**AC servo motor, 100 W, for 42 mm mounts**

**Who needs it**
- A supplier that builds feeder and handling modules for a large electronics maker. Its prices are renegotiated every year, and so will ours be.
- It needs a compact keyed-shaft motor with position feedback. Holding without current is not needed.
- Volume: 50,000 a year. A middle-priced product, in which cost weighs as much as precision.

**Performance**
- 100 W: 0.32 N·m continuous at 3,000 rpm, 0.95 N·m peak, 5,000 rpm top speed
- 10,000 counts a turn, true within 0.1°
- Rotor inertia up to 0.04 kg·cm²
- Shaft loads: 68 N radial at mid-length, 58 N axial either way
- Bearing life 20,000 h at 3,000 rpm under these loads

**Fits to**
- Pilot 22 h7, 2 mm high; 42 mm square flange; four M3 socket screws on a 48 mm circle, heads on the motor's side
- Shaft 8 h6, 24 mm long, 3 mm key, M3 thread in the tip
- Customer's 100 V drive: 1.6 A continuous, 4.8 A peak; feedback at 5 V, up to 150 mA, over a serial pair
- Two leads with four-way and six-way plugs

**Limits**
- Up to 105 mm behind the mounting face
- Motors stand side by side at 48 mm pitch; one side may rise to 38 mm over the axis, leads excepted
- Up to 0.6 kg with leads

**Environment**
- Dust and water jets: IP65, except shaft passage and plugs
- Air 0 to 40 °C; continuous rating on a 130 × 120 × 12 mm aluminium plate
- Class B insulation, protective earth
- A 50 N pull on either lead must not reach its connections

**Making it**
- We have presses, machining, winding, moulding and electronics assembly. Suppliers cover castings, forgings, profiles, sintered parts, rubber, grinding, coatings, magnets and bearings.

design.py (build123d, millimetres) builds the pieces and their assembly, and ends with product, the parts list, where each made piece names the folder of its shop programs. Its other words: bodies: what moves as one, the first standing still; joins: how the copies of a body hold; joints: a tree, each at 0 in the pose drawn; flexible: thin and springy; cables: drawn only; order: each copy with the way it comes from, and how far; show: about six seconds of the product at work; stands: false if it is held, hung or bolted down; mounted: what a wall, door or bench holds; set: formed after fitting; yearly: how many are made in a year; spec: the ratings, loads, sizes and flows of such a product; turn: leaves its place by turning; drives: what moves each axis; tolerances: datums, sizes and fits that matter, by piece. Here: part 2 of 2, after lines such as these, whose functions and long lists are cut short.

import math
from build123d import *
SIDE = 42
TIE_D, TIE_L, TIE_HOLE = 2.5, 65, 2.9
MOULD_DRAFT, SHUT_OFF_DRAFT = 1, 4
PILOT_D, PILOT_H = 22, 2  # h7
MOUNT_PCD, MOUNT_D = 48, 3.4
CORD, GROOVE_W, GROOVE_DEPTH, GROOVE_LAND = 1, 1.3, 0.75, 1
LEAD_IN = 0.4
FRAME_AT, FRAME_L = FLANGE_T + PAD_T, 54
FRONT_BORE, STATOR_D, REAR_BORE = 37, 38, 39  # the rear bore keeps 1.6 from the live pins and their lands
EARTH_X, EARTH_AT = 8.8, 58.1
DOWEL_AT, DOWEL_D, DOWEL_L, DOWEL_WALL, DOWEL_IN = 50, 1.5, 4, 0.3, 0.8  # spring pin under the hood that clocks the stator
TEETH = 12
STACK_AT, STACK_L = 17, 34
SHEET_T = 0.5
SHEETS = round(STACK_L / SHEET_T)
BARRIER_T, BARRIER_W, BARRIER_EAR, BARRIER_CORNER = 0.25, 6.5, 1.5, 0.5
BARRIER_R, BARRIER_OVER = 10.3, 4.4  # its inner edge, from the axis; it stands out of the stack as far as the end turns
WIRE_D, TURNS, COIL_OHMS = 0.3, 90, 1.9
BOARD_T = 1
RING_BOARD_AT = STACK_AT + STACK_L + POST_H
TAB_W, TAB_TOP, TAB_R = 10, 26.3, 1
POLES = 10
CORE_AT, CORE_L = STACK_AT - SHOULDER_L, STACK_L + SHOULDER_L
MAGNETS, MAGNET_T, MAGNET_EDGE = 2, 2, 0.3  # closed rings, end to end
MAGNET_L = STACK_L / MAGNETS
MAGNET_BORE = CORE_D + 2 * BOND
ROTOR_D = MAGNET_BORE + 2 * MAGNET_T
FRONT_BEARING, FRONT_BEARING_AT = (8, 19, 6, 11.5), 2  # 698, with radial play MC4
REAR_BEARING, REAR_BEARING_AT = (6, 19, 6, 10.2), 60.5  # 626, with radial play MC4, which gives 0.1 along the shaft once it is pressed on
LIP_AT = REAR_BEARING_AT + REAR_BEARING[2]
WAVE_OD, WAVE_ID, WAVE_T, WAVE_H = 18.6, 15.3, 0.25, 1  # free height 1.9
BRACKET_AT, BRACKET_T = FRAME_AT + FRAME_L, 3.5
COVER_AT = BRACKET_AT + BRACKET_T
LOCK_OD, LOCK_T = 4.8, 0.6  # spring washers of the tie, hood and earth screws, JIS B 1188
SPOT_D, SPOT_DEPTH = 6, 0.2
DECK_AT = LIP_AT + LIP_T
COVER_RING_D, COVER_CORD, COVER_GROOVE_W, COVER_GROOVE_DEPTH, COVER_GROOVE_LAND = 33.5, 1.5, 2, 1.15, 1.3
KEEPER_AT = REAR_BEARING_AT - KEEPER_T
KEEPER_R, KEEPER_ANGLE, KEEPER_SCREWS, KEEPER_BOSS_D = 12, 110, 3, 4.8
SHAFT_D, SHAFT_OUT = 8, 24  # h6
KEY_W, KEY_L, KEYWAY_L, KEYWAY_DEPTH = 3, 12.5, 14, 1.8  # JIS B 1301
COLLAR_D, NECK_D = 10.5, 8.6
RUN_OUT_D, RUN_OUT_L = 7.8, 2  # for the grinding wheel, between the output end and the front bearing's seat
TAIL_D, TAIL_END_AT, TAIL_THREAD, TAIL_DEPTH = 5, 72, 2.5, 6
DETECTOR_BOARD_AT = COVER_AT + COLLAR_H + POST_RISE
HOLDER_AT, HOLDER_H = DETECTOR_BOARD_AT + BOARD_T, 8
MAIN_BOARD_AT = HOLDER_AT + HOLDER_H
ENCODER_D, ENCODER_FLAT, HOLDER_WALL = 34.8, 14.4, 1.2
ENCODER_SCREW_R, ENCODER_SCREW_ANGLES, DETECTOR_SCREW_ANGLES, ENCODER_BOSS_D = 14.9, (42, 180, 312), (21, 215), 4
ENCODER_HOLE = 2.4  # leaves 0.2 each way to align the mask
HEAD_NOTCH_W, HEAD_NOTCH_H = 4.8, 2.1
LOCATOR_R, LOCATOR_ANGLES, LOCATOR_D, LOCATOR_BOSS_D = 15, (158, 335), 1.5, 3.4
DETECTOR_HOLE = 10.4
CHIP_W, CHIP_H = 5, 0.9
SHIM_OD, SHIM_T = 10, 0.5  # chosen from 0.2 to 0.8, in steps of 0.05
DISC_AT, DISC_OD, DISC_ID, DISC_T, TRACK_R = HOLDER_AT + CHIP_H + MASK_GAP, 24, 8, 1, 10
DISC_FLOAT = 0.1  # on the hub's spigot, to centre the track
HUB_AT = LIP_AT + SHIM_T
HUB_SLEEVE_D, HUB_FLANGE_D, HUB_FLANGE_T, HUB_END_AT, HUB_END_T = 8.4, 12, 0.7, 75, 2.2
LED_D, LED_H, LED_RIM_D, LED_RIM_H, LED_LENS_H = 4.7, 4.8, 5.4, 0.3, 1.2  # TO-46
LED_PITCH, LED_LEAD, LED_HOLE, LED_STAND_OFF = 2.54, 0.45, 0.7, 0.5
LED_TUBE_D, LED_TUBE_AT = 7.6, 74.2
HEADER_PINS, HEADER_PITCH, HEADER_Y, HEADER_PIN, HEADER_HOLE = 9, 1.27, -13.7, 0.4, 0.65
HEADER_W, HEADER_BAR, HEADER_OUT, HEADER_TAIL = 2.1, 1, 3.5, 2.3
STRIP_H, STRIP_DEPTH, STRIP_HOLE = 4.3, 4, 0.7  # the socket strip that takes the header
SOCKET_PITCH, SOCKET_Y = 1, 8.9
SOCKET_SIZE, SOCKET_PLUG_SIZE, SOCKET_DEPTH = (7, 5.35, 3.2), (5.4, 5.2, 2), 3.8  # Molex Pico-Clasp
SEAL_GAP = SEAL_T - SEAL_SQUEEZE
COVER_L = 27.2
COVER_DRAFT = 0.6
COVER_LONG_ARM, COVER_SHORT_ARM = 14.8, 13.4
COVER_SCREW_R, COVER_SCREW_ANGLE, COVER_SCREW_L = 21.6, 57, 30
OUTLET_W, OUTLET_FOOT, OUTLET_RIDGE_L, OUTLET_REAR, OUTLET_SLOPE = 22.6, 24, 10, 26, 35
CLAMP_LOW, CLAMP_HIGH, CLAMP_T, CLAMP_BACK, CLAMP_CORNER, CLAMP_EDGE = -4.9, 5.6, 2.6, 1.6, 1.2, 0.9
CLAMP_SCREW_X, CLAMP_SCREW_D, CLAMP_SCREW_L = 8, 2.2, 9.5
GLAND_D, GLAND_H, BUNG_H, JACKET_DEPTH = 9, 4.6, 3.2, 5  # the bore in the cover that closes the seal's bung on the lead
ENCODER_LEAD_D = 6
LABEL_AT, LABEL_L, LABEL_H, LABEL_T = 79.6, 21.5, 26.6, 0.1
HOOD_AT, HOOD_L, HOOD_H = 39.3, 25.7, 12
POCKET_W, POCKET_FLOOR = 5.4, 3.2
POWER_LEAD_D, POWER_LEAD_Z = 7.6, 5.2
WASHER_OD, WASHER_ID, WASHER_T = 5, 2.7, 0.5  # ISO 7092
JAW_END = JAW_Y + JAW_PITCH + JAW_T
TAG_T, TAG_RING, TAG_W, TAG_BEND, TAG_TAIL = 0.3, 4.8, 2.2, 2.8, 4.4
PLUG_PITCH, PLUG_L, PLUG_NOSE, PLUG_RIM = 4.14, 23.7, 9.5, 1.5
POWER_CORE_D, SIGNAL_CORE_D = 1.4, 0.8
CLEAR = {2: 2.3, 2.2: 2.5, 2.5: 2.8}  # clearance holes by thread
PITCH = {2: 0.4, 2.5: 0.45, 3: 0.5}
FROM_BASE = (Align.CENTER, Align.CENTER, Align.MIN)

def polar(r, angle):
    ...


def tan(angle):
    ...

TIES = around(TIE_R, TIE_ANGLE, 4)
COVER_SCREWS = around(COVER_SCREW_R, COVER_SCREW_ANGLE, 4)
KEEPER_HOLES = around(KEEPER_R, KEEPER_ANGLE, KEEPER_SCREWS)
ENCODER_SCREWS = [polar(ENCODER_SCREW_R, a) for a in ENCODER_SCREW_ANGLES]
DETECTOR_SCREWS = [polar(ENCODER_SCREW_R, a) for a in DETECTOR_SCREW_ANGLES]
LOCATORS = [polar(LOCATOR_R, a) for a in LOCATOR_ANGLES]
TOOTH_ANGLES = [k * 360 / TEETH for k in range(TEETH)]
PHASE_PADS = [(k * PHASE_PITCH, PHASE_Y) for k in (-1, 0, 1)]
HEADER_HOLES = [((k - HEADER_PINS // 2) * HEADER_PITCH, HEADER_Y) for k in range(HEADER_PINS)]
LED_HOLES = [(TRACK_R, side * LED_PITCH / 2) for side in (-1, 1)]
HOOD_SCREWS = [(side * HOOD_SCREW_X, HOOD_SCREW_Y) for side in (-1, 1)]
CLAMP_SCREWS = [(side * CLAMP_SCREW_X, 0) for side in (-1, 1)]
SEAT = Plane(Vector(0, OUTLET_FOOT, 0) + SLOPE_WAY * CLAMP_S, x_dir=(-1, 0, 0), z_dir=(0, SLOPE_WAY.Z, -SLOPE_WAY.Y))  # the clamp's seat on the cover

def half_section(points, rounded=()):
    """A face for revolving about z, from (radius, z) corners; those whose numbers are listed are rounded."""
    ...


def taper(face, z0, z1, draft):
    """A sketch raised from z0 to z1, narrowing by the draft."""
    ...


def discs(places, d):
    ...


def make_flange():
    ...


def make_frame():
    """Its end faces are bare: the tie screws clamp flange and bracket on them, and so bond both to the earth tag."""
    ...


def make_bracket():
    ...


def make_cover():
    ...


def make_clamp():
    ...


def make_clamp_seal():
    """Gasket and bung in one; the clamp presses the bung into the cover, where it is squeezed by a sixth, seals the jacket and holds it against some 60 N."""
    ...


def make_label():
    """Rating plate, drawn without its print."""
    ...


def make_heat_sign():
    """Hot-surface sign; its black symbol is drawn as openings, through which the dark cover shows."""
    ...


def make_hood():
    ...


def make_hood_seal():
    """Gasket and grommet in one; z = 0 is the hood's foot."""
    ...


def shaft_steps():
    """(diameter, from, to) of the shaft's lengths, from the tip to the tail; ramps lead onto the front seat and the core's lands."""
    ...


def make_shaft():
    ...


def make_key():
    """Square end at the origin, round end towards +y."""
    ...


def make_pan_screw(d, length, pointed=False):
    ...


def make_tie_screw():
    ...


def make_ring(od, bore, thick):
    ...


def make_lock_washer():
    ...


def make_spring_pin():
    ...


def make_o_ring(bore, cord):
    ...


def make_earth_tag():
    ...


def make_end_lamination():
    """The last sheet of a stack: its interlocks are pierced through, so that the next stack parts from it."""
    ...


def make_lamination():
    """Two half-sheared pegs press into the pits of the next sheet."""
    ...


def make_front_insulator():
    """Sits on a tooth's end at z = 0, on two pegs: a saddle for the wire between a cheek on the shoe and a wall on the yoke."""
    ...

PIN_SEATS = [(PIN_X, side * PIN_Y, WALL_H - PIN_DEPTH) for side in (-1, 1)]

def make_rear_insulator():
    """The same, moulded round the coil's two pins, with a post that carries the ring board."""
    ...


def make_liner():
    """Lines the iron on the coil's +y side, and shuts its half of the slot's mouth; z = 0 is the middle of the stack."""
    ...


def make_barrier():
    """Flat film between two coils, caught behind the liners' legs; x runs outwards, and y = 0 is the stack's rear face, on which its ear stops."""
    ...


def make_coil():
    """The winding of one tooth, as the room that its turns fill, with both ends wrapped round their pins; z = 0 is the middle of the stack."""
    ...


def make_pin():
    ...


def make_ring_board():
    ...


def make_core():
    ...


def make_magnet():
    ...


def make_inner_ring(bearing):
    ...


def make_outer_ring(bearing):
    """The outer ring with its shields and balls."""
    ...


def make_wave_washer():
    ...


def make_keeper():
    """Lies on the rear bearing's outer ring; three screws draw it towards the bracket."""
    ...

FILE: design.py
# Encoder
def hub_outside():
    """(radius, z) corners from the face that bears on the shim to the screw's seat."""
    sleeve, seat, spigot, end = HUB_SLEEVE_D / 2, DISC_AT - HUB_AT, DISC_ID / 2 - DISC_FLOAT, HUB_END_AT - HUB_AT
    return [(sleeve, 0), (sleeve, seat - HUB_FLANGE_T), (HUB_FLANGE_D / 2, seat - HUB_FLANGE_T), (HUB_FLANGE_D / 2, seat), (spigot, seat), (spigot, end - LEAD_IN), (spigot - LEAD_IN, end)]


def make_hub():
    end, bore, hole = HUB_END_AT - HUB_AT, TAIL_D / 2, CLEAR[TAIL_THREAD] / 2
    with BuildPart() as hub:
        revolve(half_section([*hub_outside(), (hole, end), (hole, end - HUB_END_T), (bore, end - HUB_END_T), (bore, LEAD_IN), (bore + LEAD_IN, 0)]), Axis.Z)
    return hub.part


def encoder_outline(inset=0):
    """A round with a flat on top, over which the lead's cores pass."""
    with BuildSketch() as face:
        Circle(ENCODER_D / 2 - inset)
        with Locations((0, ENCODER_FLAT - inset)):
            Rectangle(ENCODER_D, ENCODER_D, align=(Align.CENTER, Align.MIN), mode=Mode.SUBTRACT)
    return face.sketch


def make_encoder_board(holes):
    """holes: (places, diameter) of what the two boards don't share."""
    with BuildPart() as board:
        extrude(encoder_outline(), BOARD_T)
        for places, d in [(ENCODER_SCREWS, ENCODER_HOLE), (LOCATORS, LOCATOR_D), *holes]:
            with Locations(*places):
                Hole(d / 2)
    return board.part


def make_detector_board():
    return make_encoder_board([(HEADER_HOLES, HEADER_HOLE), (DETECTOR_SCREWS, ENCODER_HOLE), ([(0, 0)], DETECTOR_HOLE)])


def make_main_board():
    return make_encoder_board([(HEADER_HOLES, STRIP_HOLE), (LED_HOLES, LED_HOLE)])


def holder_notches():
    """Room for the heads of the detector board's screws."""
    with BuildSketch() as plan:
        for angle in DETECTOR_SCREW_ANGLES:
            with PolarLocations(ENCODER_SCREW_R + HEAD_NOTCH_W / 2, 1, angle):
                SlotCenterToCenter(HEAD_NOTCH_W, HEAD_NOTCH_W)
    return taper(plan.sketch, 0, HEAD_NOTCH_H, SHUT_OFF_DRAFT)


def make_holder():
    """Dust ring round the disc, spacer between the boards, and seat of the emitter; its pegs stand in both boards, so that the beam follows the mask."""
    draft, tube, seat = MOULD_DRAFT * 0.75, LED_TUBE_AT - HOLDER_AT, HOLDER_H - LED_STAND_OFF - LED_RIM_H - 0.1
    lean = HOLDER_H * tan(draft)
    with BuildPart() as holder:
        Cone(ENCODER_D / 2 - lean, ENCODER_D / 2, HOLDER_H, rotation=(0, 0, 90), align=FROM_BASE)
        split(bisect_by=Plane((0, ENCODER_FLAT, HOLDER_H), z_dir=(0, 1, -tan(draft))), keep=Keep.BOTTOM)
        with BuildPart(mode=Mode.SUBTRACT):
            Cone(ENCODER_D / 2 - HOLDER_WALL, ENCODER_D / 2 - HOLDER_WALL - lean, HOLDER_H, rotation=(0, 0, 90), align=FROM_BASE)
            split(bisect_by=Plane((0, ENCODER_FLAT - HOLDER_WALL, 0), z_dir=(0, 1, tan(draft))), keep=Keep.BOTTOM)
            for places, d in ((ENCODER_SCREWS, ENCODER_BOSS_D + 0.4), (LOCATORS, LOCATOR_BOSS_D)):
                add(taper(discs(places, d + 2 * lean), HOLDER_H, 0, draft), mode=Mode.SUBTRACT)
        with BuildSketch(mode=Mode.PRIVATE) as bracket:
            add(discs([(TRACK_R, 0)], LED_TUBE_D))
            with Locations((TRACK_R, 0)):
                Rectangle(ENCODER_D / 2 - HOLDER_WALL / 2 - TRACK_R, 1.5 * HOLDER_WALL, align=(Align.MIN, Align.CENTER))
        add(taper(bracket.sketch, HOLDER_H, tube, draft))
        add(taper(discs([(TRACK_R, 0)], LED_D + 0.2), seat, tube, draft), mode=Mode.SUBTRACT)
        add(taper(discs([(TRACK_R, 0)], LED_RIM_D + 0.2), HOLDER_H, seat, draft), mode=Mode.SUBTRACT)
        add(taper(discs(ENCODER_SCREWS, ENCODER_HOLE + 2 * lean), 0, HOLDER_H, draft), mode=Mode.SUBTRACT)
        add(holder_notches(), mode=Mode.SUBTRACT)
        add(taper(discs(LOCATORS, LOCATOR_D - 0.08), 0, -BOARD_T, 5 * MOULD_DRAFT))
        add(taper(discs(LOCATORS, LOCATOR_D - 0.08), HOLDER_H, HOLDER_H + BOARD_T, 5 * MOULD_DRAFT))
    return holder.part


def make_detector():
    with BuildPart() as chip:
        Box(CHIP_W, CHIP_W, CHIP_H - 0.3, align=FROM_BASE)
        Box(CHIP_W * 0.6, CHIP_W * 0.45, CHIP_H, align=FROM_BASE)  # window with the mask
    return chip.part


def make_emitter():
    """A point source in the focus of its can's lens; the rim's back at z = 0, the lens towards -z."""
    can = LED_H - LED_LENS_H
    with BuildPart() as led:
        with BuildSketch(Plane.XZ):
            with BuildLine():
                Polyline((0, -LED_H), (0, 0), (LED_RIM_D / 2, 0), (LED_RIM_D / 2, -LED_RIM_H), (LED_D / 2, -LED_RIM_H), (LED_D / 2, -can), (0.45 * LED_D, -can))
                TangentArc((0, -LED_H), (0.45 * LED_D, -can), tangent=(1, 0))
            make_face()
        revolve(axis=Axis.Z)
        extrude(discs([(0, y) for _, y in LED_HOLES], LED_LEAD), LED_STAND_OFF + BOARD_T + 0.8)
    return led.part


def make_header():
    """Stacking header; z = 0 is the top of the detector board."""
    stack_h = HOLDER_H - STRIP_H - HEADER_BAR / 5  # stays under the socket strip, so that the holder alone sets the boards' distance
    with BuildPart() as header:
        with Locations((0, 0, 0), (0, 0, stack_h - HEADER_BAR)):
            Box(HEADER_PINS * HEADER_PITCH, HEADER_W, HEADER_BAR, align=FROM_BASE)
        with Locations(*[(x, 0, -HEADER_TAIL) for x, _ in HEADER_HOLES]):
            Box(HEADER_PIN, HEADER_PIN, HEADER_TAIL + stack_h + HEADER_OUT, align=FROM_BASE)
    return header.part


def make_strip():
    """Socket strip; z = 0 is the underside of the main board, and the openings face +z."""
    with BuildPart() as strip:
        Box(HEADER_PINS * HEADER_PITCH, HEADER_W, STRIP_H, align=FROM_BASE)
        with Locations(*[(x, 0, -HEADER_TAIL) for x, _ in HEADER_HOLES]):
            Box(HEADER_PIN, HEADER_PIN, HEADER_TAIL, align=FROM_BASE)
        with Locations(*[(x, 0, STRIP_H - STRIP_DEPTH) for x, _ in HEADER_HOLES]):
            Box(HEADER_PIN, HEADER_PIN, STRIP_DEPTH, align=FROM_BASE, mode=Mode.SUBTRACT)
    return strip.part


def make_socket():
    """Side entry; the mouth is at y = 0 and faces +y."""
    wide, _, high = SOCKET_PLUG_SIZE
    with BuildPart() as socket:
        Box(*SOCKET_SIZE, align=(Align.CENTER, Align.MAX, Align.MIN))
        with Locations((0, 0, SOCKET_SIZE[2] / 2)):
            Box(wide, 2 * SOCKET_DEPTH, high, mode=Mode.SUBTRACT)
    return socket.part


def make_socket_plug():
    wide, long, high = SOCKET_PLUG_SIZE
    with BuildPart() as plug:
        with Locations((0, -SOCKET_DEPTH, 0)):
            Box(wide, long, high, align=(Align.CENTER, Align.MIN, Align.CENTER))
        Box(wide + 0.6, long - SOCKET_DEPTH, high + 0.6, align=(Align.CENTER, Align.MIN, Align.CENTER))
    return plug.part


def plug_ways(columns):
    return [((k - (columns - 1) / 2) * PLUG_PITCH, side * PLUG_PITCH / 2) for side in (1, -1) for k in range(columns)]


def make_lead_plug(columns):
    """Two rows of contacts with a latch on top."""
    wide, high, back = columns * PLUG_PITCH + PLUG_RIM, 2 * PLUG_PITCH + PLUG_RIM, PLUG_L - PLUG_NOSE
    with BuildPart() as plug:
        Box(wide, high, back, align=FROM_BASE)
        fillet(plug.edges().filter_by(Axis.Z), 0.5)
        with BuildSketch(Plane.XY.offset(back)):
            with Locations(*plug_ways(columns)):
                RectangleRounded(PLUG_PITCH - 0.8, PLUG_PITCH - 0.8, 0.9)
            with Locations(plug_ways(columns)[0]):
                Rectangle(PLUG_PITCH - 0.8, PLUG_PITCH - 0.8)  # the square one keys the plug
        extrude(amount=PLUG_NOSE)
        with Locations(*[(x, y, PLUG_L) for x, y in plug_ways(columns)]):
            Hole(1.1, PLUG_NOSE)
        with BuildSketch(Plane.YZ.offset(-1.7)):
            top = high / 2
            Polygon((top, back - 4), (top, back - 2), (top + 1.6, back - 2), (top + 1.6, back + 4), (top + 0.6, back + 4), (top + 1.6, back + 6.5), (top + 2.7, back + 6.5),
                    (top + 2.7, back - 10), (top + 1.6, back - 10), (top + 1.6, back - 4), align=None)
        extrude(amount=3.4)
    return plug.part


# The motor lies on its side, with the shaft towards -y
LINE = Plane(origin=(0, 0, SIDE / 2), x_dir=(-1, 0, 0), z_dir=(0, 1, 0)).location
HOOD = Location((0, HOOD_AT, SIDE + SEAL_GAP))
OVER = Location((0, 0, 0), (180, 0, 0))
IN_SLOT = Location((BARRIER_R, BARRIER_T / 2, 0), (90, 0, 0))


def on_line(z, x=0, y=0, turn=0):
    return LINE * Location((x, y, z), (0, 0, turn))


def spot(place, x=0, y=0, z=0):
    return [round(v, 3) for v in (place * Location((x, y, z))).position]


CLAMP_SEAT = on_line(COVER_AT) * SEAT.location
CLAMP = CLAMP_SEAT * Location((0, 0, SEAL_GAP))
LABEL = Plane(origin=(SIDE / 2 - (LABEL_AT - COVER_AT) * tan(COVER_DRAFT), LABEL_AT, (SIDE + COVER_LONG_ARM - COVER_SHORT_ARM) / 2),
              x_dir=(-tan(COVER_DRAFT), 1, 0), z_dir=(1, tan(COVER_DRAFT), 0)).location
HOOD_SEATS = [HOOD * Location((x, y, POCKET_FLOOR)) for x, y in HOOD_SCREWS]
EARTH = Location((-EARTH_X, EARTH_AT, SIDE))
LOCK_SEATS = [*[on_line(COVER_AT - SPOT_DEPTH, x, y) for x, y in TIES], *[seat * Location((0, 0, WASHER_T)) for seat in HOOD_SEATS], EARTH * Location((0, 0, TAG_T))]
ON_LOCK = Location((0, 0, LOCK_T))
SOCKET = on_line(MAIN_BOARD_AT + BOARD_T, 0, SOCKET_Y)
SOCKET_PLUG = SOCKET * Location((0, 0, SOCKET_SIZE[2] / 2))
PLUG_Z = PLUG_PITCH + PLUG_RIM / 2
POWER_PLUG = Plane(origin=(-SIDE / 2, 101, PLUG_Z), x_dir=(0, 1, 0), z_dir=(1, 0, 0)).location
ENCODER_PLUG = Plane(origin=(-SIDE / 2, 114, PLUG_Z), x_dir=(0, 1, 0), z_dir=(1, 0, 0)).location
O_RINGS = {"Flange O-ring": (FRONT_BORE - 2 * GROOVE_DEPTH, CORD), "Bracket O-ring": (REAR_BORE - 2 * GROOVE_DEPTH, CORD), "Cover O-ring": (COVER_RING_D, COVER_CORD)}

if __name__ == "__main__":
    lamination, liner, coil, pin, magnet = make_lamination(), make_liner(), make_coil(), make_pin(), make_magnet()
    end_lamination, front_insulator, rear_insulator, barrier = make_end_lamination(), make_front_insulator(), make_rear_insulator(), make_barrier()
    tie_screw, lock_washer, cover_screw = make_tie_screw(), make_lock_washer(), make_pan_screw(2.5, COVER_SCREW_L)
    short_screw, keeper_screw, detector_screw, encoder_screw = make_pan_screw(2.5, 8), make_pan_screw(2, 10), make_pan_screw(2, 4), make_pan_screw(2, 14)
    clamp_screw, washer = make_pan_screw(CLAMP_SCREW_D, CLAMP_SCREW_L, pointed=True), make_ring(WASHER_OD, WASHER_ID, WASHER_T)
    middle = STACK_AT + STACK_L / 2
    assembly = Compound(children=[
        on_line(FRAME_AT) * make_frame(),  # Frame-1
        on_line(0) * make_flange(),  # Flange-1
        on_line(BRACKET_AT) * make_bracket(),  # Rear bracket-1
        *[seat * ON_LOCK * tie_screw for seat in LOCK_SEATS[:4]],  # Tie screw
        *[seat * lock_washer for seat in LOCK_SEATS],  # Spring washer
        on_line(FRAME_AT + GROOVE_LAND + GROOVE_W / 2) * make_o_ring(*O_RINGS["Flange O-ring"]),  # Flange O-ring-1
        on_line(BRACKET_AT - GROOVE_LAND - GROOVE_W / 2) * make_o_ring(*O_RINGS["Bracket O-ring"]),  # Bracket O-ring-1
        on_line(COVER_AT + COVER_GROOVE_LAND + COVER_GROOVE_W / 2) * make_o_ring(*O_RINGS["Cover O-ring"]),  # Cover O-ring-1
        *[on_line(STACK_AT + k * SHEET_T, turn=a) * lamination for a in TOOTH_ANGLES for k in range(SHEETS - 1)],  # Stator lamination
        *[on_line(STACK_AT + STACK_L - SHEET_T, turn=a) * end_lamination for a in TOOTH_ANGLES],  # End lamination
        *[on_line(STACK_AT, turn=a) * OVER * front_insulator for a in TOOTH_ANGLES],  # Front insulator
        *[on_line(STACK_AT + STACK_L, turn=a) * rear_insulator for a in TOOTH_ANGLES],  # Rear insulator
        *[on_line(middle, turn=a) * flank * liner for a in TOOTH_ANGLES for flank in (Location(), OVER)],  # Slot liner
        *[on_line(middle, turn=a) * coil for a in TOOTH_ANGLES],  # Stator coil
        *[on_line(STACK_AT + STACK_L, turn=a + 180 / TEETH) * IN_SLOT * barrier for a in TOOTH_ANGLES],  # Phase barrier
        *[on_line(STACK_AT + STACK_L, turn=a) * Location(seat) * pin for a in TOOTH_ANGLES for seat in PIN_SEATS],  # Terminal pin
        Location((0, DOWEL_AT, (SIDE + STATOR_D) / 2 - DOWEL_IN)) * make_spring_pin(),  # Stator pin-1
        on_line(RING_BOARD_AT) * make_ring_board(),  # Ring board-1
        on_line(0) * make_shaft(),  # Shaft-1
        Location((0, KEYWAY_L - KEY_L - SHAFT_OUT, (SIDE + SHAFT_D) / 2 - KEYWAY_DEPTH)) * make_key(),  # Key-1
        on_line(CORE_AT) * make_core(),  # Rotor core-1
        *[on_line(STACK_AT + k * MAGNET_L) * magnet for k in range(MAGNETS)],  # Ring magnet
        on_line(FRONT_BEARING_AT) * make_inner_ring(FRONT_BEARING),  # Front bearing inner ring-1
        on_line(FRONT_BEARING_AT) * make_outer_ring(FRONT_BEARING),  # Front bearing outer ring-1
        on_line(FRONT_BEARING_AT - WAVE_H) * make_wave_washer(),  # Wave washer-1
        on_line(REAR_BEARING_AT) * make_inner_ring(REAR_BEARING),  # Rear bearing inner ring-1
        on_line(REAR_BEARING_AT) * make_outer_ring(REAR_BEARING),  # Rear bearing outer ring-1
        on_line(KEEPER_AT) * make_keeper(),  # Bearing keeper-1
        *[on_line(DECK_AT, x, y) * keeper_screw for x, y in KEEPER_HOLES],  # Keeper screw, thread lock
        on_line(LIP_AT) * make_ring(SHIM_OD, TAIL_D + 0.06, SHIM_T),  # Hub shim-1
        on_line(HUB_AT) * make_hub(),  # Encoder hub-1
        on_line(DISC_AT) * make_ring(DISC_OD, DISC_ID, DISC_T),  # Encoder disc-1
        on_line(HUB_END_AT) * short_screw,  # Hub screw, thread lock-1
        on_line(DETECTOR_BOARD_AT) * make_detector_board(),  # Detector board-1
        *[on_line(HOLDER_AT, x, y) * detector_screw for x, y in DETECTOR_SCREWS],  # Detector screw, thread lock
        on_line(HOLDER_AT, TRACK_R) * make_detector(),  # Encoder detector-1
        on_line(HOLDER_AT, 0, HEADER_Y) * make_header(),  # Board header-1
        on_line(HOLDER_AT) * make_holder(),  # Optics holder-1
        on_line(MAIN_BOARD_AT - LED_STAND_OFF, TRACK_R) * make_emitter(),  # Encoder emitter-1
        on_line(MAIN_BOARD_AT, 0, HEADER_Y) * OVER * make_strip(),  # Socket strip-1
        on_line(MAIN_BOARD_AT) * make_main_board(),  # Encoder board-1
        *[on_line(MAIN_BOARD_AT + BOARD_T, x, y) * encoder_screw for x, y in ENCODER_SCREWS],  # Encoder screw, thread lock
        SOCKET * make_socket(),  # Board socket-1
        SOCKET_PLUG * make_socket_plug(),  # Board plug-1
        on_line(COVER_AT) * make_cover(),  # Encoder cover-1
        *[on_line(COVER_AT + COVER_L, x, y) * cover_screw for x, y in COVER_SCREWS],  # Cover screw, thread lock
        CLAMP_SEAT * make_clamp_seal(),  # Clamp seal-1
        CLAMP * make_clamp(),  # Cable clamp-1
        *[CLAMP * Location((x, y, CLAMP_T)) * clamp_screw for x, y in CLAMP_SCREWS],  # Clamp screw
        LABEL * make_label(),  # Rating label-1
        on_line(COVER_AT + COVER_L) * make_heat_sign(),  # Heat sign-1
        EARTH * make_earth_tag(),  # Earth tag-1
        LOCK_SEATS[-1] * ON_LOCK * make_pan_screw(2.5, 4),  # Earth screw-1
        HOOD * make_hood_seal(),  # Hood seal-1
        HOOD * make_hood(),  # Cable hood-1
        *[seat * washer for seat in HOOD_SEATS],  # Plain washer
        *[seat * ON_LOCK * short_screw for seat in LOCK_SEATS[4:-1]],  # Hood screw, thread lock
        POWER_PLUG * make_lead_plug(2),  # Power plug-1
        ENCODER_PLUG * make_lead_plug(3),  # Encoder plug-1
    ])


def copies(name, count, first=1):
    return [f"{name}-{k}" for k in range(first, first + count)]


def stack(tooth):
    return [*copies("Stator lamination", SHEETS - 1, tooth * (SHEETS - 1) + 1), f"End lamination-{tooth + 1}"]


def pair(name, tooth):
    return copies(name, 2, 2 * tooth + 1)


REAR, FRONT, ABOVE, BELOW, RIGHT = [0, 1, 0], [0, -1, 0], [0, 0, 1], [0, 0, -1], [1, 0, 0]
OUTWARD = [0, -math.sin(math.radians(OUTLET_SLOPE)), math.cos(math.radians(OUTLET_SLOPE))]  # square to the clamp's seat
RINGS = copies("Ring magnet", MAGNETS)
SWING = 15  # degrees by which the ring board is tilted while its tab goes through the window


def radial(angle):
    x, y = polar(1, angle)
    return [-x, 0, y]


def put(names, way, travel):
    return {"put": [names] if isinstance(names, str) else names, "from": way, "travel": travel}


def tooth_steps(k):
    sheets, liners, terminal = stack(k), pair("Slot liner", k), f"terminal {k + 1}"
    # The rear insulator is moulded round its pins, not pushed onto them
    # The die presses each sheet onto the one before, and a whole stack leaves it; each liner is folded into its tooth's flank, and its flap over the coil after winding
    return [{"group": terminal, "steps": [{"put": pair("Terminal pin", k)}, put(f"Rear insulator-{k + 1}", FRONT, 8)]},
            {"put": sheets[:1]}, *[put(sheet, REAR, 5) for sheet in sheets[1:]], put(f"Front insulator-{k + 1}", FRONT, 5), put(f"@{terminal}", REAR, 5),
            put(liners[0], radial(TOOTH_ANGLES[k] + 90), 6), put(liners[1], radial(TOOTH_ANGLES[k] - 90), 6), {"put": [f"Stator coil-{k + 1}"], "in_place": "wound"}]


def tooth_joins(k):
    sheets, coil, front, rear = stack(k), f"Stator coil-{k + 1}", f"Front insulator-{k + 1}", f"Rear insulator-{k + 1}"
    return [*[[a, b, "press"] for a, b in zip(sheets, sheets[1:])],  # the interlocks
            [sheets[0], "Frame-1", "glue"],
            *[[liner, end, "glue"] for liner in pair("Slot liner", k) for end in (front, rear)],  # an adhesive stripe holds each liner for winding
            *[[name, coil, "glue"] for name in (front, rear, *pair("Slot liner", k))],  # the winding's varnish
            [f"Phase barrier-{k + 1}", pair("Slot liner", k)[0], "glue"],  # the same varnish
            *[join for pin in pair("Terminal pin", k) for join in ([rear, pin, "overmould"], [pin, coil, "solder"], [pin, "Ring board-1", "solder"])]]


def cable(d, finish, *points):
    return {"d": d, "finish": finish, "through": [["housing", list(at), list(way)] for at, way in points]}


LEAD_Z = SIDE + SEAL_GAP + POWER_LEAD_Z
SLEEVE_END = HOOD_AT + JAW_END + 0.7
INWARD = [-v for v in OUTWARD]
STRIPPED = 12  # bare cores before a plug
PASSAGE_WAY = [(19, 7, BELOW), (16, 10, REAR)]  # the cores lie side by side through the cover's passage: height, depth in the cover, and their way
# Slack behind the main board, so that the cover comes off with the plug in: height and depth from the socket's mouth, and the cores' way there
SERVICE_LOOP = [(7, -1.2, (0, 1, -0.2)), (1.4, 7.4, (0, 0.1, -1)), (-14, 7.6, BELOW), (-16.5, 5.1, FRONT), (-14, 2.6, ABOVE), (1.4, 4.8, ABOVE), (3.8, 2.4, FRONT),
                (SOCKET_PLUG_SIZE[1] - SOCKET_DEPTH, 0, BELOW)]
PHASE_COLOURS, EARTH_COLOUR = ("red plastic", "white plastic", "black plastic"), "#7fb52a plastic"
SIGNAL_COLOURS = ("white plastic", "black plastic", "#7fb8e6 plastic", "#7a3fa0 plastic", "grey plastic")
SOCKET_COLOURS = [SIGNAL_COLOURS[way - 1] for way in (1, 2, 4, 3, 5)]  # the same cores in the board plug, where data - comes before data +

product = {
    "name": "AC servo motor, 100 W, 42 mm flange",
    "yearly": 50000,
    "pieces": {
        "Frame": {"folder": "frame", "material": "aluminium 6063-T6", "finish": "#9aa5a0 anodised aluminium"},
        "Flange": {"folder": "flange", "material": "aluminium A380", "finish": "aluminium"},
        "Rear bracket": {"folder": "rear_bracket", "material": "aluminium A380", "finish": "aluminium"},
        "Stator lamination": {"folder": "lamination", "material": "electrical steel M400-50A", "finish": "steel"},
        "End lamination": {"folder": "end_lamination", "material": "electrical steel M400-50A", "finish": "steel"},
        "Front insulator": {"folder": "front_insulator", "material": "PBT-GF30 V0", "finish": "#e8e0c8 plastic"},
        "Rear insulator": {"folder": "rear_insulator", "material": "PBT-GF30 V0", "finish": "#e8e0c8 plastic"},
        "Slot liner": {"folder": "liner", "material": "PET", "finish": "white plastic", "set": True},  # oriented polyester film, class B
        "Phase barrier": {"folder": "barrier", "material": "PET", "finish": "white plastic"},
        "Terminal pin": {"folder": "pin", "material": "brass C260", "finish": "tin"},
        "Ring board": {"folder": "ring_board", "material": "FR4", "finish": "green"},
        "Shaft": {"folder": "shaft", "material": "steel C45", "finish": "bright steel"},
        "Rotor core": {"folder": "rotor_core", "material": "free-cutting steel 11SMnPb30", "finish": "steel"},
        "Bearing keeper": {"folder": "keeper", "material": "structural steel S355", "finish": "zinc steel"},
        "Encoder hub": {"folder": "hub", "material": "aluminium 6061-T6", "finish": "aluminium"},
        "Optics holder": {"folder": "holder", "material": "PBT-GF30", "finish": "black plastic"},
        "Detector board": {"folder": "detector_board", "material": "FR4", "finish": "green"},
        "Encoder board": {"folder": "encoder_board", "material": "FR4", "finish": "green"},
        "Encoder cover": {"folder": "cover", "material": "PBT-GF30", "finish": "#1c2426 plastic"},
        "Cable clamp": {"folder": "clamp", "material": "PBT-GF30", "finish": "#1c2426 plastic"},
        "Clamp seal": {"folder": "clamp_seal", "material": "rubber NBR", "finish": "black rubber"},
        "Cable hood": {"folder": "hood", "material": "PBT-GF30 V0", "finish": "#242c2e plastic"},
        "Hood seal": {"folder": "hood_seal", "material": "silicone", "finish": "#dcdccb rubber"},
        "Rating label": {"folder": "label", "material": "PET", "finish": "#a9b8c6 plastic"},
        # Only the wire is bought; the maker winds each coil on its tooth
        "Stator coil": {"bought": f"enamelled copper winding wire {WIRE_D} mm, class F, {TURNS} turns, {COIL_OHMS} ohm", "material": "copper", "finish": "copper", "grams": 4.9},
        "Ring magnet": {"bought": f"radially oriented neodymium ring magnet N42SH {ROTOR_D:g} x {MAGNET_BORE:g} x {MAGNET_L:g}, {POLES} poles", "material": "neodymium", "finish": "nickel", "grams": 13},
        # Both bearings are ordered with radial play MC4 (0.008 to 0.013), since their k5 seats take up a part of it
        "Front bearing inner ring": {"bought": "BEARING 698"},
        "Front bearing outer ring": {"bought": "BEARING 698"},
        "Rear bearing inner ring": {"bought": "BEARING 626"},
        "Rear bearing outer ring": {"bought": "BEARING 626"},
        "Wave washer": {"bought": "wave spring washer for bearing 626, 18.6 x 15.3 x 0.25, 25 N", "material": "spring steel", "finish": "bright steel", "grams": 0.172, "flexible": True},
        "Hub shim": {"bought": "shim ring 5 x 10 x 0.5, steel, DIN 988", "material": "steel strip, cold rolled", "finish": "steel", "grams": 0.231},
        "Stator pin": {"bought": "slotted spring pin ISO 8752 1.5 x 4, heavy duty, 1.58 kN", "material": "spring steel", "finish": "oiled spring steel", "grams": 0.033},
        "Key": {"bought": "parallel key JIS B 1301 3 x 3 x 12.5, one end round, steel C45", "material": "steel C45", "finish": "bright steel", "grams": 0.85},

        **{name: {"bought": f"ORING {bore:g}x{cord:g}"} for name, (bore, cord) in O_RINGS.items()},
        "Tie screw": {"bought": f"long socket cap screw M2.5 x {TIE_L}, class 12.9", "material": "alloy steel", "finish": "blackened steel", "grams": 2.7,
                      "threads": [{"male": True, "d": TIE_D, "pitch": PITCH[TIE_D], "from": [0, 0, 17 - TIE_L], "to": [0, 0, -TIE_L]}]},
        "Spring washer": {"bought": "spring lock washer M2.5, 2.6 x 4.8 x 0.6, captive on its screw", "material": "spring steel", "finish": "blackened steel", "grams": 0.06},
        "Plain washer": {"bought": "small plain washer ISO 7092 M2.5, 2.7 x 5 x 0.5, captive on its screw", "material": "steel", "finish": "blackened steel", "grams": 0.05},
        # On the hood screws the thread lock also seals the tapped holes, which run through the frame's wall
        "Cover screw, thread lock": {"bought": f"ISO7045 M2.5x{COVER_SCREW_L}", "finish": "blackened steel"},
        "Hood screw, thread lock": {"bought": "ISO7045 M2.5x8", "finish": "blackened steel"},
        "Hub screw, thread lock": {"bought": "ISO7045 M2.5x8", "finish": "blackened steel"},
        "Keeper screw, thread lock": {"bought": "ISO7045 M2x10"},
        "Detector screw, thread lock": {"bought": "ISO7045 M2x4"},
        "Earth screw": {"bought": "ISO7045 M2.5x4"},
        "Encoder screw, thread lock": {"bought": "ISO7045 M2x14"},
        "Clamp screw": {"bought": f"TAPPING {CLAMP_SCREW_D}x{CLAMP_SCREW_L}", "finish": "blackened steel"},
        "Earth tag": {"bought": "solder tag M2.5, short tail bent up 90 deg", "material": "brass, tinned", "finish": "tinned", "grams": 0.06},
        "Encoder disc": {"bought": "chrome-on-glass code disc 24 x 8 x 1, 2500 lines, index and 10-pole commutation tracks", "material": "glass", "finish": "clear", "grams": 1},
        "Encoder detector": {"bought": "six-channel photodiode array encoder chip with mask, optoQFN-32 5 x 5, 5 V 10 mA, to 125 C", "material": "epoxy", "finish": "black plastic", "grams": 0.06},
        "Encoder emitter": {"bought": "point-source infrared encoder LED with collimating lens, TO-46, 850 nm, beam 4 mm within 1 deg, 1.5 V 50 mA, to 125 C",
                            "material": "kovar and glass", "finish": "nickel", "grams": 0.25},
        "Board header": {"bought": "stacking pin header 1x9, 1.27 mm pitch, 3.5 mm stack, 1 A", "material": "brass, gold-plated, in LCP", "finish": "gold", "grams": 0.17},
        "Socket strip": {"bought": "pin header, female 1x9, 1.27 mm pitch, 4.3 mm high, 1 A", "material": "phosphor bronze, gold flash, in PBT", "finish": "black plastic", "grams": 0.12},
        "Board socket": {"bought": "Molex Pico-Clasp socket 202396-0507, 5 ways, 50 V 1 A, to 105 C", "material": "PA9T", "finish": "#efe8d4 plastic", "grams": 0.1},
        "Board plug": {"bought": "Molex Pico-Clasp plug 501330-0500 with crimp contacts, 5 ways, 50 V 1 A, to 105 C", "material": "PBT", "finish": "white plastic", "grams": 0.1},
        "Power plug": {"bought": "Mini-Universal MATE-N-LOK plug 172167-1 with crimp pins, 4 ways, 600 V 9 A", "material": "PA66", "finish": "#f0ead8 plastic", "grams": 2.2},
        "Encoder plug": {"bought": "Mini-Universal MATE-N-LOK plug 172168-1 with crimp pins, 6 ways", "material": "PA66", "finish": "#f0ead8 plastic", "grams": 3},
        "Heat sign": {"bought": "hot-surface warning label ISO 7010 W017, black on yellow polyester, triangle 23 mm wide, to 120 C", "material": "PET", "finish": "#f2c200 plastic", "grams": 0.03},
    },
    "bodies": {
        "housing": [],
        "rotor": ["Shaft-1", "Key-1", "Rotor core-1", *RINGS, "Front bearing inner ring-1", "Rear bearing inner ring-1", "Hub shim-1", "Encoder hub-1", "Encoder disc-1", "Hub screw, thread lock-1"],
    },
    "joins": [
        *[join for k in range(TEETH) for join in tooth_joins(k)],
        ["Stator pin-1", "Frame-1", "press"],
        ["Rotor core-1", "Shaft-1", "press"],
        *[[magnet, "Rotor core-1", "glue"] for magnet in RINGS],
        ["Key-1", "Shaft-1", "press"],  # tight between the keyway's two flanks, not gripped all round
        ["Front bearing inner ring-1", "Shaft-1", "press"],
        ["Rear bearing inner ring-1", "Shaft-1", "press"],
        ["Encoder disc-1", "Encoder hub-1", "glue"],
        ["Encoder detector-1", "Detector board-1", "solder"],
        ["Board header-1", "Detector board-1", "solder"],
        ["Socket strip-1", "Encoder board-1", "solder"],
        ["Encoder emitter-1", "Encoder board-1", "solder"],
        ["Board socket-1", "Encoder board-1", "solder"],
        ["Board plug-1", "Board socket-1", "press"],  # a plug with friction lugs, which a hand pulls out
        ["Rating label-1", "Encoder cover-1", "glue"],
        ["Heat sign-1", "Encoder cover-1", "glue"],
    ],
    "joints": [{"name": "shaft", "type": "hinge", "on": "housing", "moves": "rotor", "at": spot(LINE, z=FRONT_BEARING_AT + FRONT_BEARING[2] / 2), "axis": REAR}],
    "drives": [{"joint": "shaft", "by": ["Stator coil-1", "Rotor core-1"], "rated": 0.32, "peak": 0.95, "speed": 30000, "brake": False}],
    # Rails, both from the servo drive, which also holds the mains fuse, the current limit, the overload trip and the stop circuit:
    #   motor: three phases from a 100 V drive, 1.6 A rated, 4.8 A peak; power plug 1 U, 2 V, 3 W to the ring board's tab, 4 to the earth tag on the frame,
    #     whose bare end faces earth flange and bracket
    #   encoder: 5 V, 0.12 A; encoder plug 1 5 V, 2 0 V, 3 data +, 4 data - and 5 screen to ways 1, 2, 4 (RS-485 A), 3 (B) and 5 of the encoder board,
    #     which feeds emitter and detector
    "cables": [
        cable(POWER_LEAD_D, "black rubber", ((0, SLEEVE_END, LEAD_Z), FRONT), ((0, HOOD_AT + 1.5, LEAD_Z), FRONT), ((-7.5, 32.5, 47.6), (-1, -0.2, -0.1)), ((-23.5, 44.5, 39), (-0.5, 0.65, -0.6)),
              ((-39, 65, 20), (-0.5, 0.7, -0.5)), ((-49, 87, 7), (0.1, 1, -0.25)), (spot(POWER_PLUG, z=-STRIPPED), RIGHT)),
        *[cable(POWER_CORE_D, colour, ((-x / 2, SLEEVE_END, LEAD_Z - 1.6 + abs(x) / 4), REAR), (spot(LINE, x, y, RING_BOARD_AT), REAR)) for colour, (x, y) in zip(PHASE_COLOURS, PHASE_PADS)],
        cable(POWER_CORE_D, EARTH_COLOUR, ((0, SLEEVE_END, LEAD_Z + 1.2), REAR), ((0, 53, LEAD_Z + 1), REAR), (spot(EARTH, TAG_BEND + TAG_T, 0, TAG_TAIL - TAG_W / 2), (-0.8, 0, -0.6))),
        *[cable(POWER_CORE_D, colour, (spot(POWER_PLUG, x / 2, y / 2, -STRIPPED), RIGHT), (spot(POWER_PLUG, x, y), RIGHT)) for colour, (x, y) in zip((*PHASE_COLOURS, EARTH_COLOUR), plug_ways(2))],
        cable(ENCODER_LEAD_D, "black rubber", (spot(CLAMP_SEAT, z=-JACKET_DEPTH), OUTWARD), (spot(CLAMP, z=CLAMP_T - 1), OUTWARD), ((-7, 64.5, 54.3), (-1, -0.15, 0)), ((-22, 67, 44), (-0.6, 0.3, -0.75)),
              ((-48, 79, 24), (-0.75, 0.5, -0.45)), ((-58, 102, 12), (0.3, 1, -0.35)), (spot(ENCODER_PLUG, z=-STRIPPED), RIGHT)),
        *[cable(SIGNAL_CORE_D, colour, (spot(CLAMP_SEAT, k * SIGNAL_CORE_D * 1.1, -1.5, -JACKET_DEPTH), INWARD),
                *[(spot(on_line(COVER_AT), -k * SOCKET_PITCH, y, z), way) for y, z, way in PASSAGE_WAY],
                *[(spot(SOCKET_PLUG, -k * SOCKET_PITCH, y, z), way) for y, z, way in SERVICE_LOOP])
          for k, colour in enumerate(SOCKET_COLOURS, -2)],
        *[cable(SIGNAL_CORE_D, colour, (spot(ENCODER_PLUG, x / 3, y / 3, -STRIPPED), RIGHT), (spot(ENCODER_PLUG, x, y), RIGHT)) for colour, (x, y) in zip(SIGNAL_COLOURS, plug_ways(3))],
    ],
    # The washers come captive on their screws and go in with them
    # Each lead comes as a tested harness, with its seal strung on, and the encoder lead with its clamp and board plug too
    "order": [
        put(["Flange-1"], REAR, 20),
        put("Flange O-ring-1", REAR, 5),
        put("Wave washer-1", REAR, 12),
        {"group": "stator", "steps": [
            {"group": "teeth", "steps": [step for k in range(TEETH) for step in ({"group": f"tooth {k + 1}", "steps": tooth_steps(k)}, put(f"@tooth {k + 1}", REAR, 48))]},
            {"put": ["@teeth"]},
            put(copies("Phase barrier", TEETH), REAR, 45),
            {"group": "frame", "steps": [{"put": ["Frame-1"]}, put("Stator pin-1", ABOVE, 5)]},
            put("@frame", FRONT, 55),  # its pin runs in the top tooth's keyway, and so brings the ring board's tab under the window
            {"put": ["Ring board-1"], "turn": {"at": spot(LINE, 0, TAB_TOP, RING_BOARD_AT + BOARD_T), "axis": [1, 0, 0], "angle": SWING}, "path": [[0, 9.5 * tan(SWING), -9.5], [0, 20, 0]]}]},
        put("@stator", REAR, 10),
        {"group": "rotor", "steps": [
            {"put": ["Shaft-1"]},
            put("Rotor core-1", REAR, 60),
            *[put(magnet, REAR, 58) for magnet in RINGS],  # bonded blank; the poles are magnetised on the finished rotor, through both rings at once
            put(["Front bearing inner ring-1", "Front bearing outer ring-1"], FRONT, 35),
            {"group": "rear bearing", "steps": [{"put": ["Rear bearing inner ring-1", "Rear bearing outer ring-1"]}, put("Bearing keeper-1", FRONT, 5)]},
            put("@rear bearing", REAR, 14),  # pressed by its inner ring; the rotor is then balanced on both bearings
            {"group": "bracket", "steps": [{"put": ["Rear bracket-1"]}, put("Bracket O-ring-1", FRONT, 5), put("Cover O-ring-1", REAR, 6)]},
            put("@bracket", REAR, 16),
            put(copies("Keeper screw, thread lock", KEEPER_SCREWS), REAR, 14)]},
        put("@rotor", REAR, 88),  # held between centres, the front one through the flange, so that the magnets cannot touch the teeth
        put(copies("Spring washer", 4), REAR, 10),
        put(copies("Tie screw", 4), REAR, 72),
        put("Earth tag-1", ABOVE, 8),
        put("Spring washer-7", ABOVE, 8),
        put("Earth screw-1", ABOVE, 10),
        put("Hood seal-1", ABOVE, 10),
        put("Cable hood-1", ABOVE, 14),
        put(copies("Plain washer", 2), ABOVE, 12),
        put(copies("Spring washer", 2, 5), ABOVE, 12),
        put(copies("Hood screw, thread lock", 2), ABOVE, 20),
        {"group": "detector", "steps": [{"put": ["Detector board-1"]}, put("Encoder detector-1", REAR, 3), put("Board header-1", REAR, 5)]},
        put("@detector", REAR, 8),
        put(copies("Detector screw, thread lock", 2), REAR, 8),  # tightened once the mask is set to the shaft's axis, within 0.02, under a camera
        put("Hub shim-1", REAR, 8),  # chosen by the mask's measured height over the bearing's inner ring
        put("Encoder hub-1", REAR, 10),
        put("Hub screw, thread lock-1", REAR, 16),
        # Chrome towards the mask; its track is centred within 0.005 on the turning shaft before the adhesive is cured by light.
        # Its angle to the poles is measured at the final test and stored in the encoder's controller.
        put("Encoder disc-1", REAR, 8),
        put("Optics holder-1", REAR, 16),
        {"group": "main board", "steps": [{"put": ["Encoder board-1"]}, put("Board socket-1", REAR, 3), put("Encoder emitter-1", FRONT, 4), put("Socket strip-1", FRONT, 4)]},
        put("@main board", REAR, 8),
        put(copies("Encoder screw, thread lock", 3), REAR, 18),
        put("Board plug-1", ABOVE, 6),  # passed through the cover's passage first
        put("Encoder cover-1", REAR, 22),
        put(copies("Cover screw, thread lock", 4), REAR, 32),
        put("Clamp seal-1", OUTWARD, 10),
        put("Cable clamp-1", OUTWARD, 10),
        put(copies("Clamp screw", 2), OUTWARD, 12),
        put("Key-1", ABOVE, 5),
        put("Rating label-1", RIGHT, 5),
        put("Heat sign-1", REAR, 5),
        put(["Power plug-1", "Encoder plug-1"], ABOVE, 15),
    ],
    "show": [{"move": {"shaft": 90}, "seconds": 0.8}, {"move": {"shaft": 180}, "seconds": 0.8}, {"move": {"shaft": -180}, "seconds": 1.2}, {"move": {"shaft": 1080}, "seconds": 3.2, "steady": True}],
    "tolerances": {
        "Flange": {"features": [{"at": [PILOT_D / 2, 0, -PILOT_H / 2], "size": "h7"}, {"at": [0, 0, FRONT_BEARING_AT + FRONT_BEARING[2] / 2], "size": "JS6"}]},
        "Frame": {"features": [{"at": [0, 0, STACK_AT - FRAME_AT + STACK_L / 2], "size": "H7"}]},
        "Rear bracket": {"features": [{"at": [0, 0, BRACKET_T / 2], "size": "JS6"}]},
        "Shaft": {"features": [{"at": [d / 2, 0, (start + end) / 2], "size": "h6" if d == SHAFT_D else "js5"} for d, start, end in shaft_steps() if d not in (RUN_OUT_D, COLLAR_D, NECK_D)]},
        "Rotor core": {"features": [{"at": [0, 0, STACK_L / 2], "size": "H6"}]},
    },
    "stands": False,
    "mounted": ["Flange-1"],
    "spec": {
        "grams": 500, "volts": 100, "watts": 100, "ip": 65, "rpm": 5000, "celsius": [0, 40],  # IP65 leaves out the shaft's passage and the plugs
        # At rated load 25 W heat the case to 97 C, on a 130 x 120 x 12 plate in air of 40 C; all parts of the encoder are rated for 105 C or more
        "ambient": 95,  # the air inside the encoder cover; the ring board lies by the winding at about 110 C
        "mates": [["Flange-1", f"PCD {MOUNT_PCD}"], ["Shaft-1", "M3"]],
        "loads": [{"on": "Shaft-1", "newtons": 68, "way": [0, 0, -1], "at": spot(LINE, z=-SHAFT_OUT / 2)}, {"on": "Shaft-1", "newtons": 58, "way": REAR, "at": spot(LINE, z=-SHAFT_OUT)},
                  {"joint": "shaft", "newton_metres": 0.95}],
    },
}
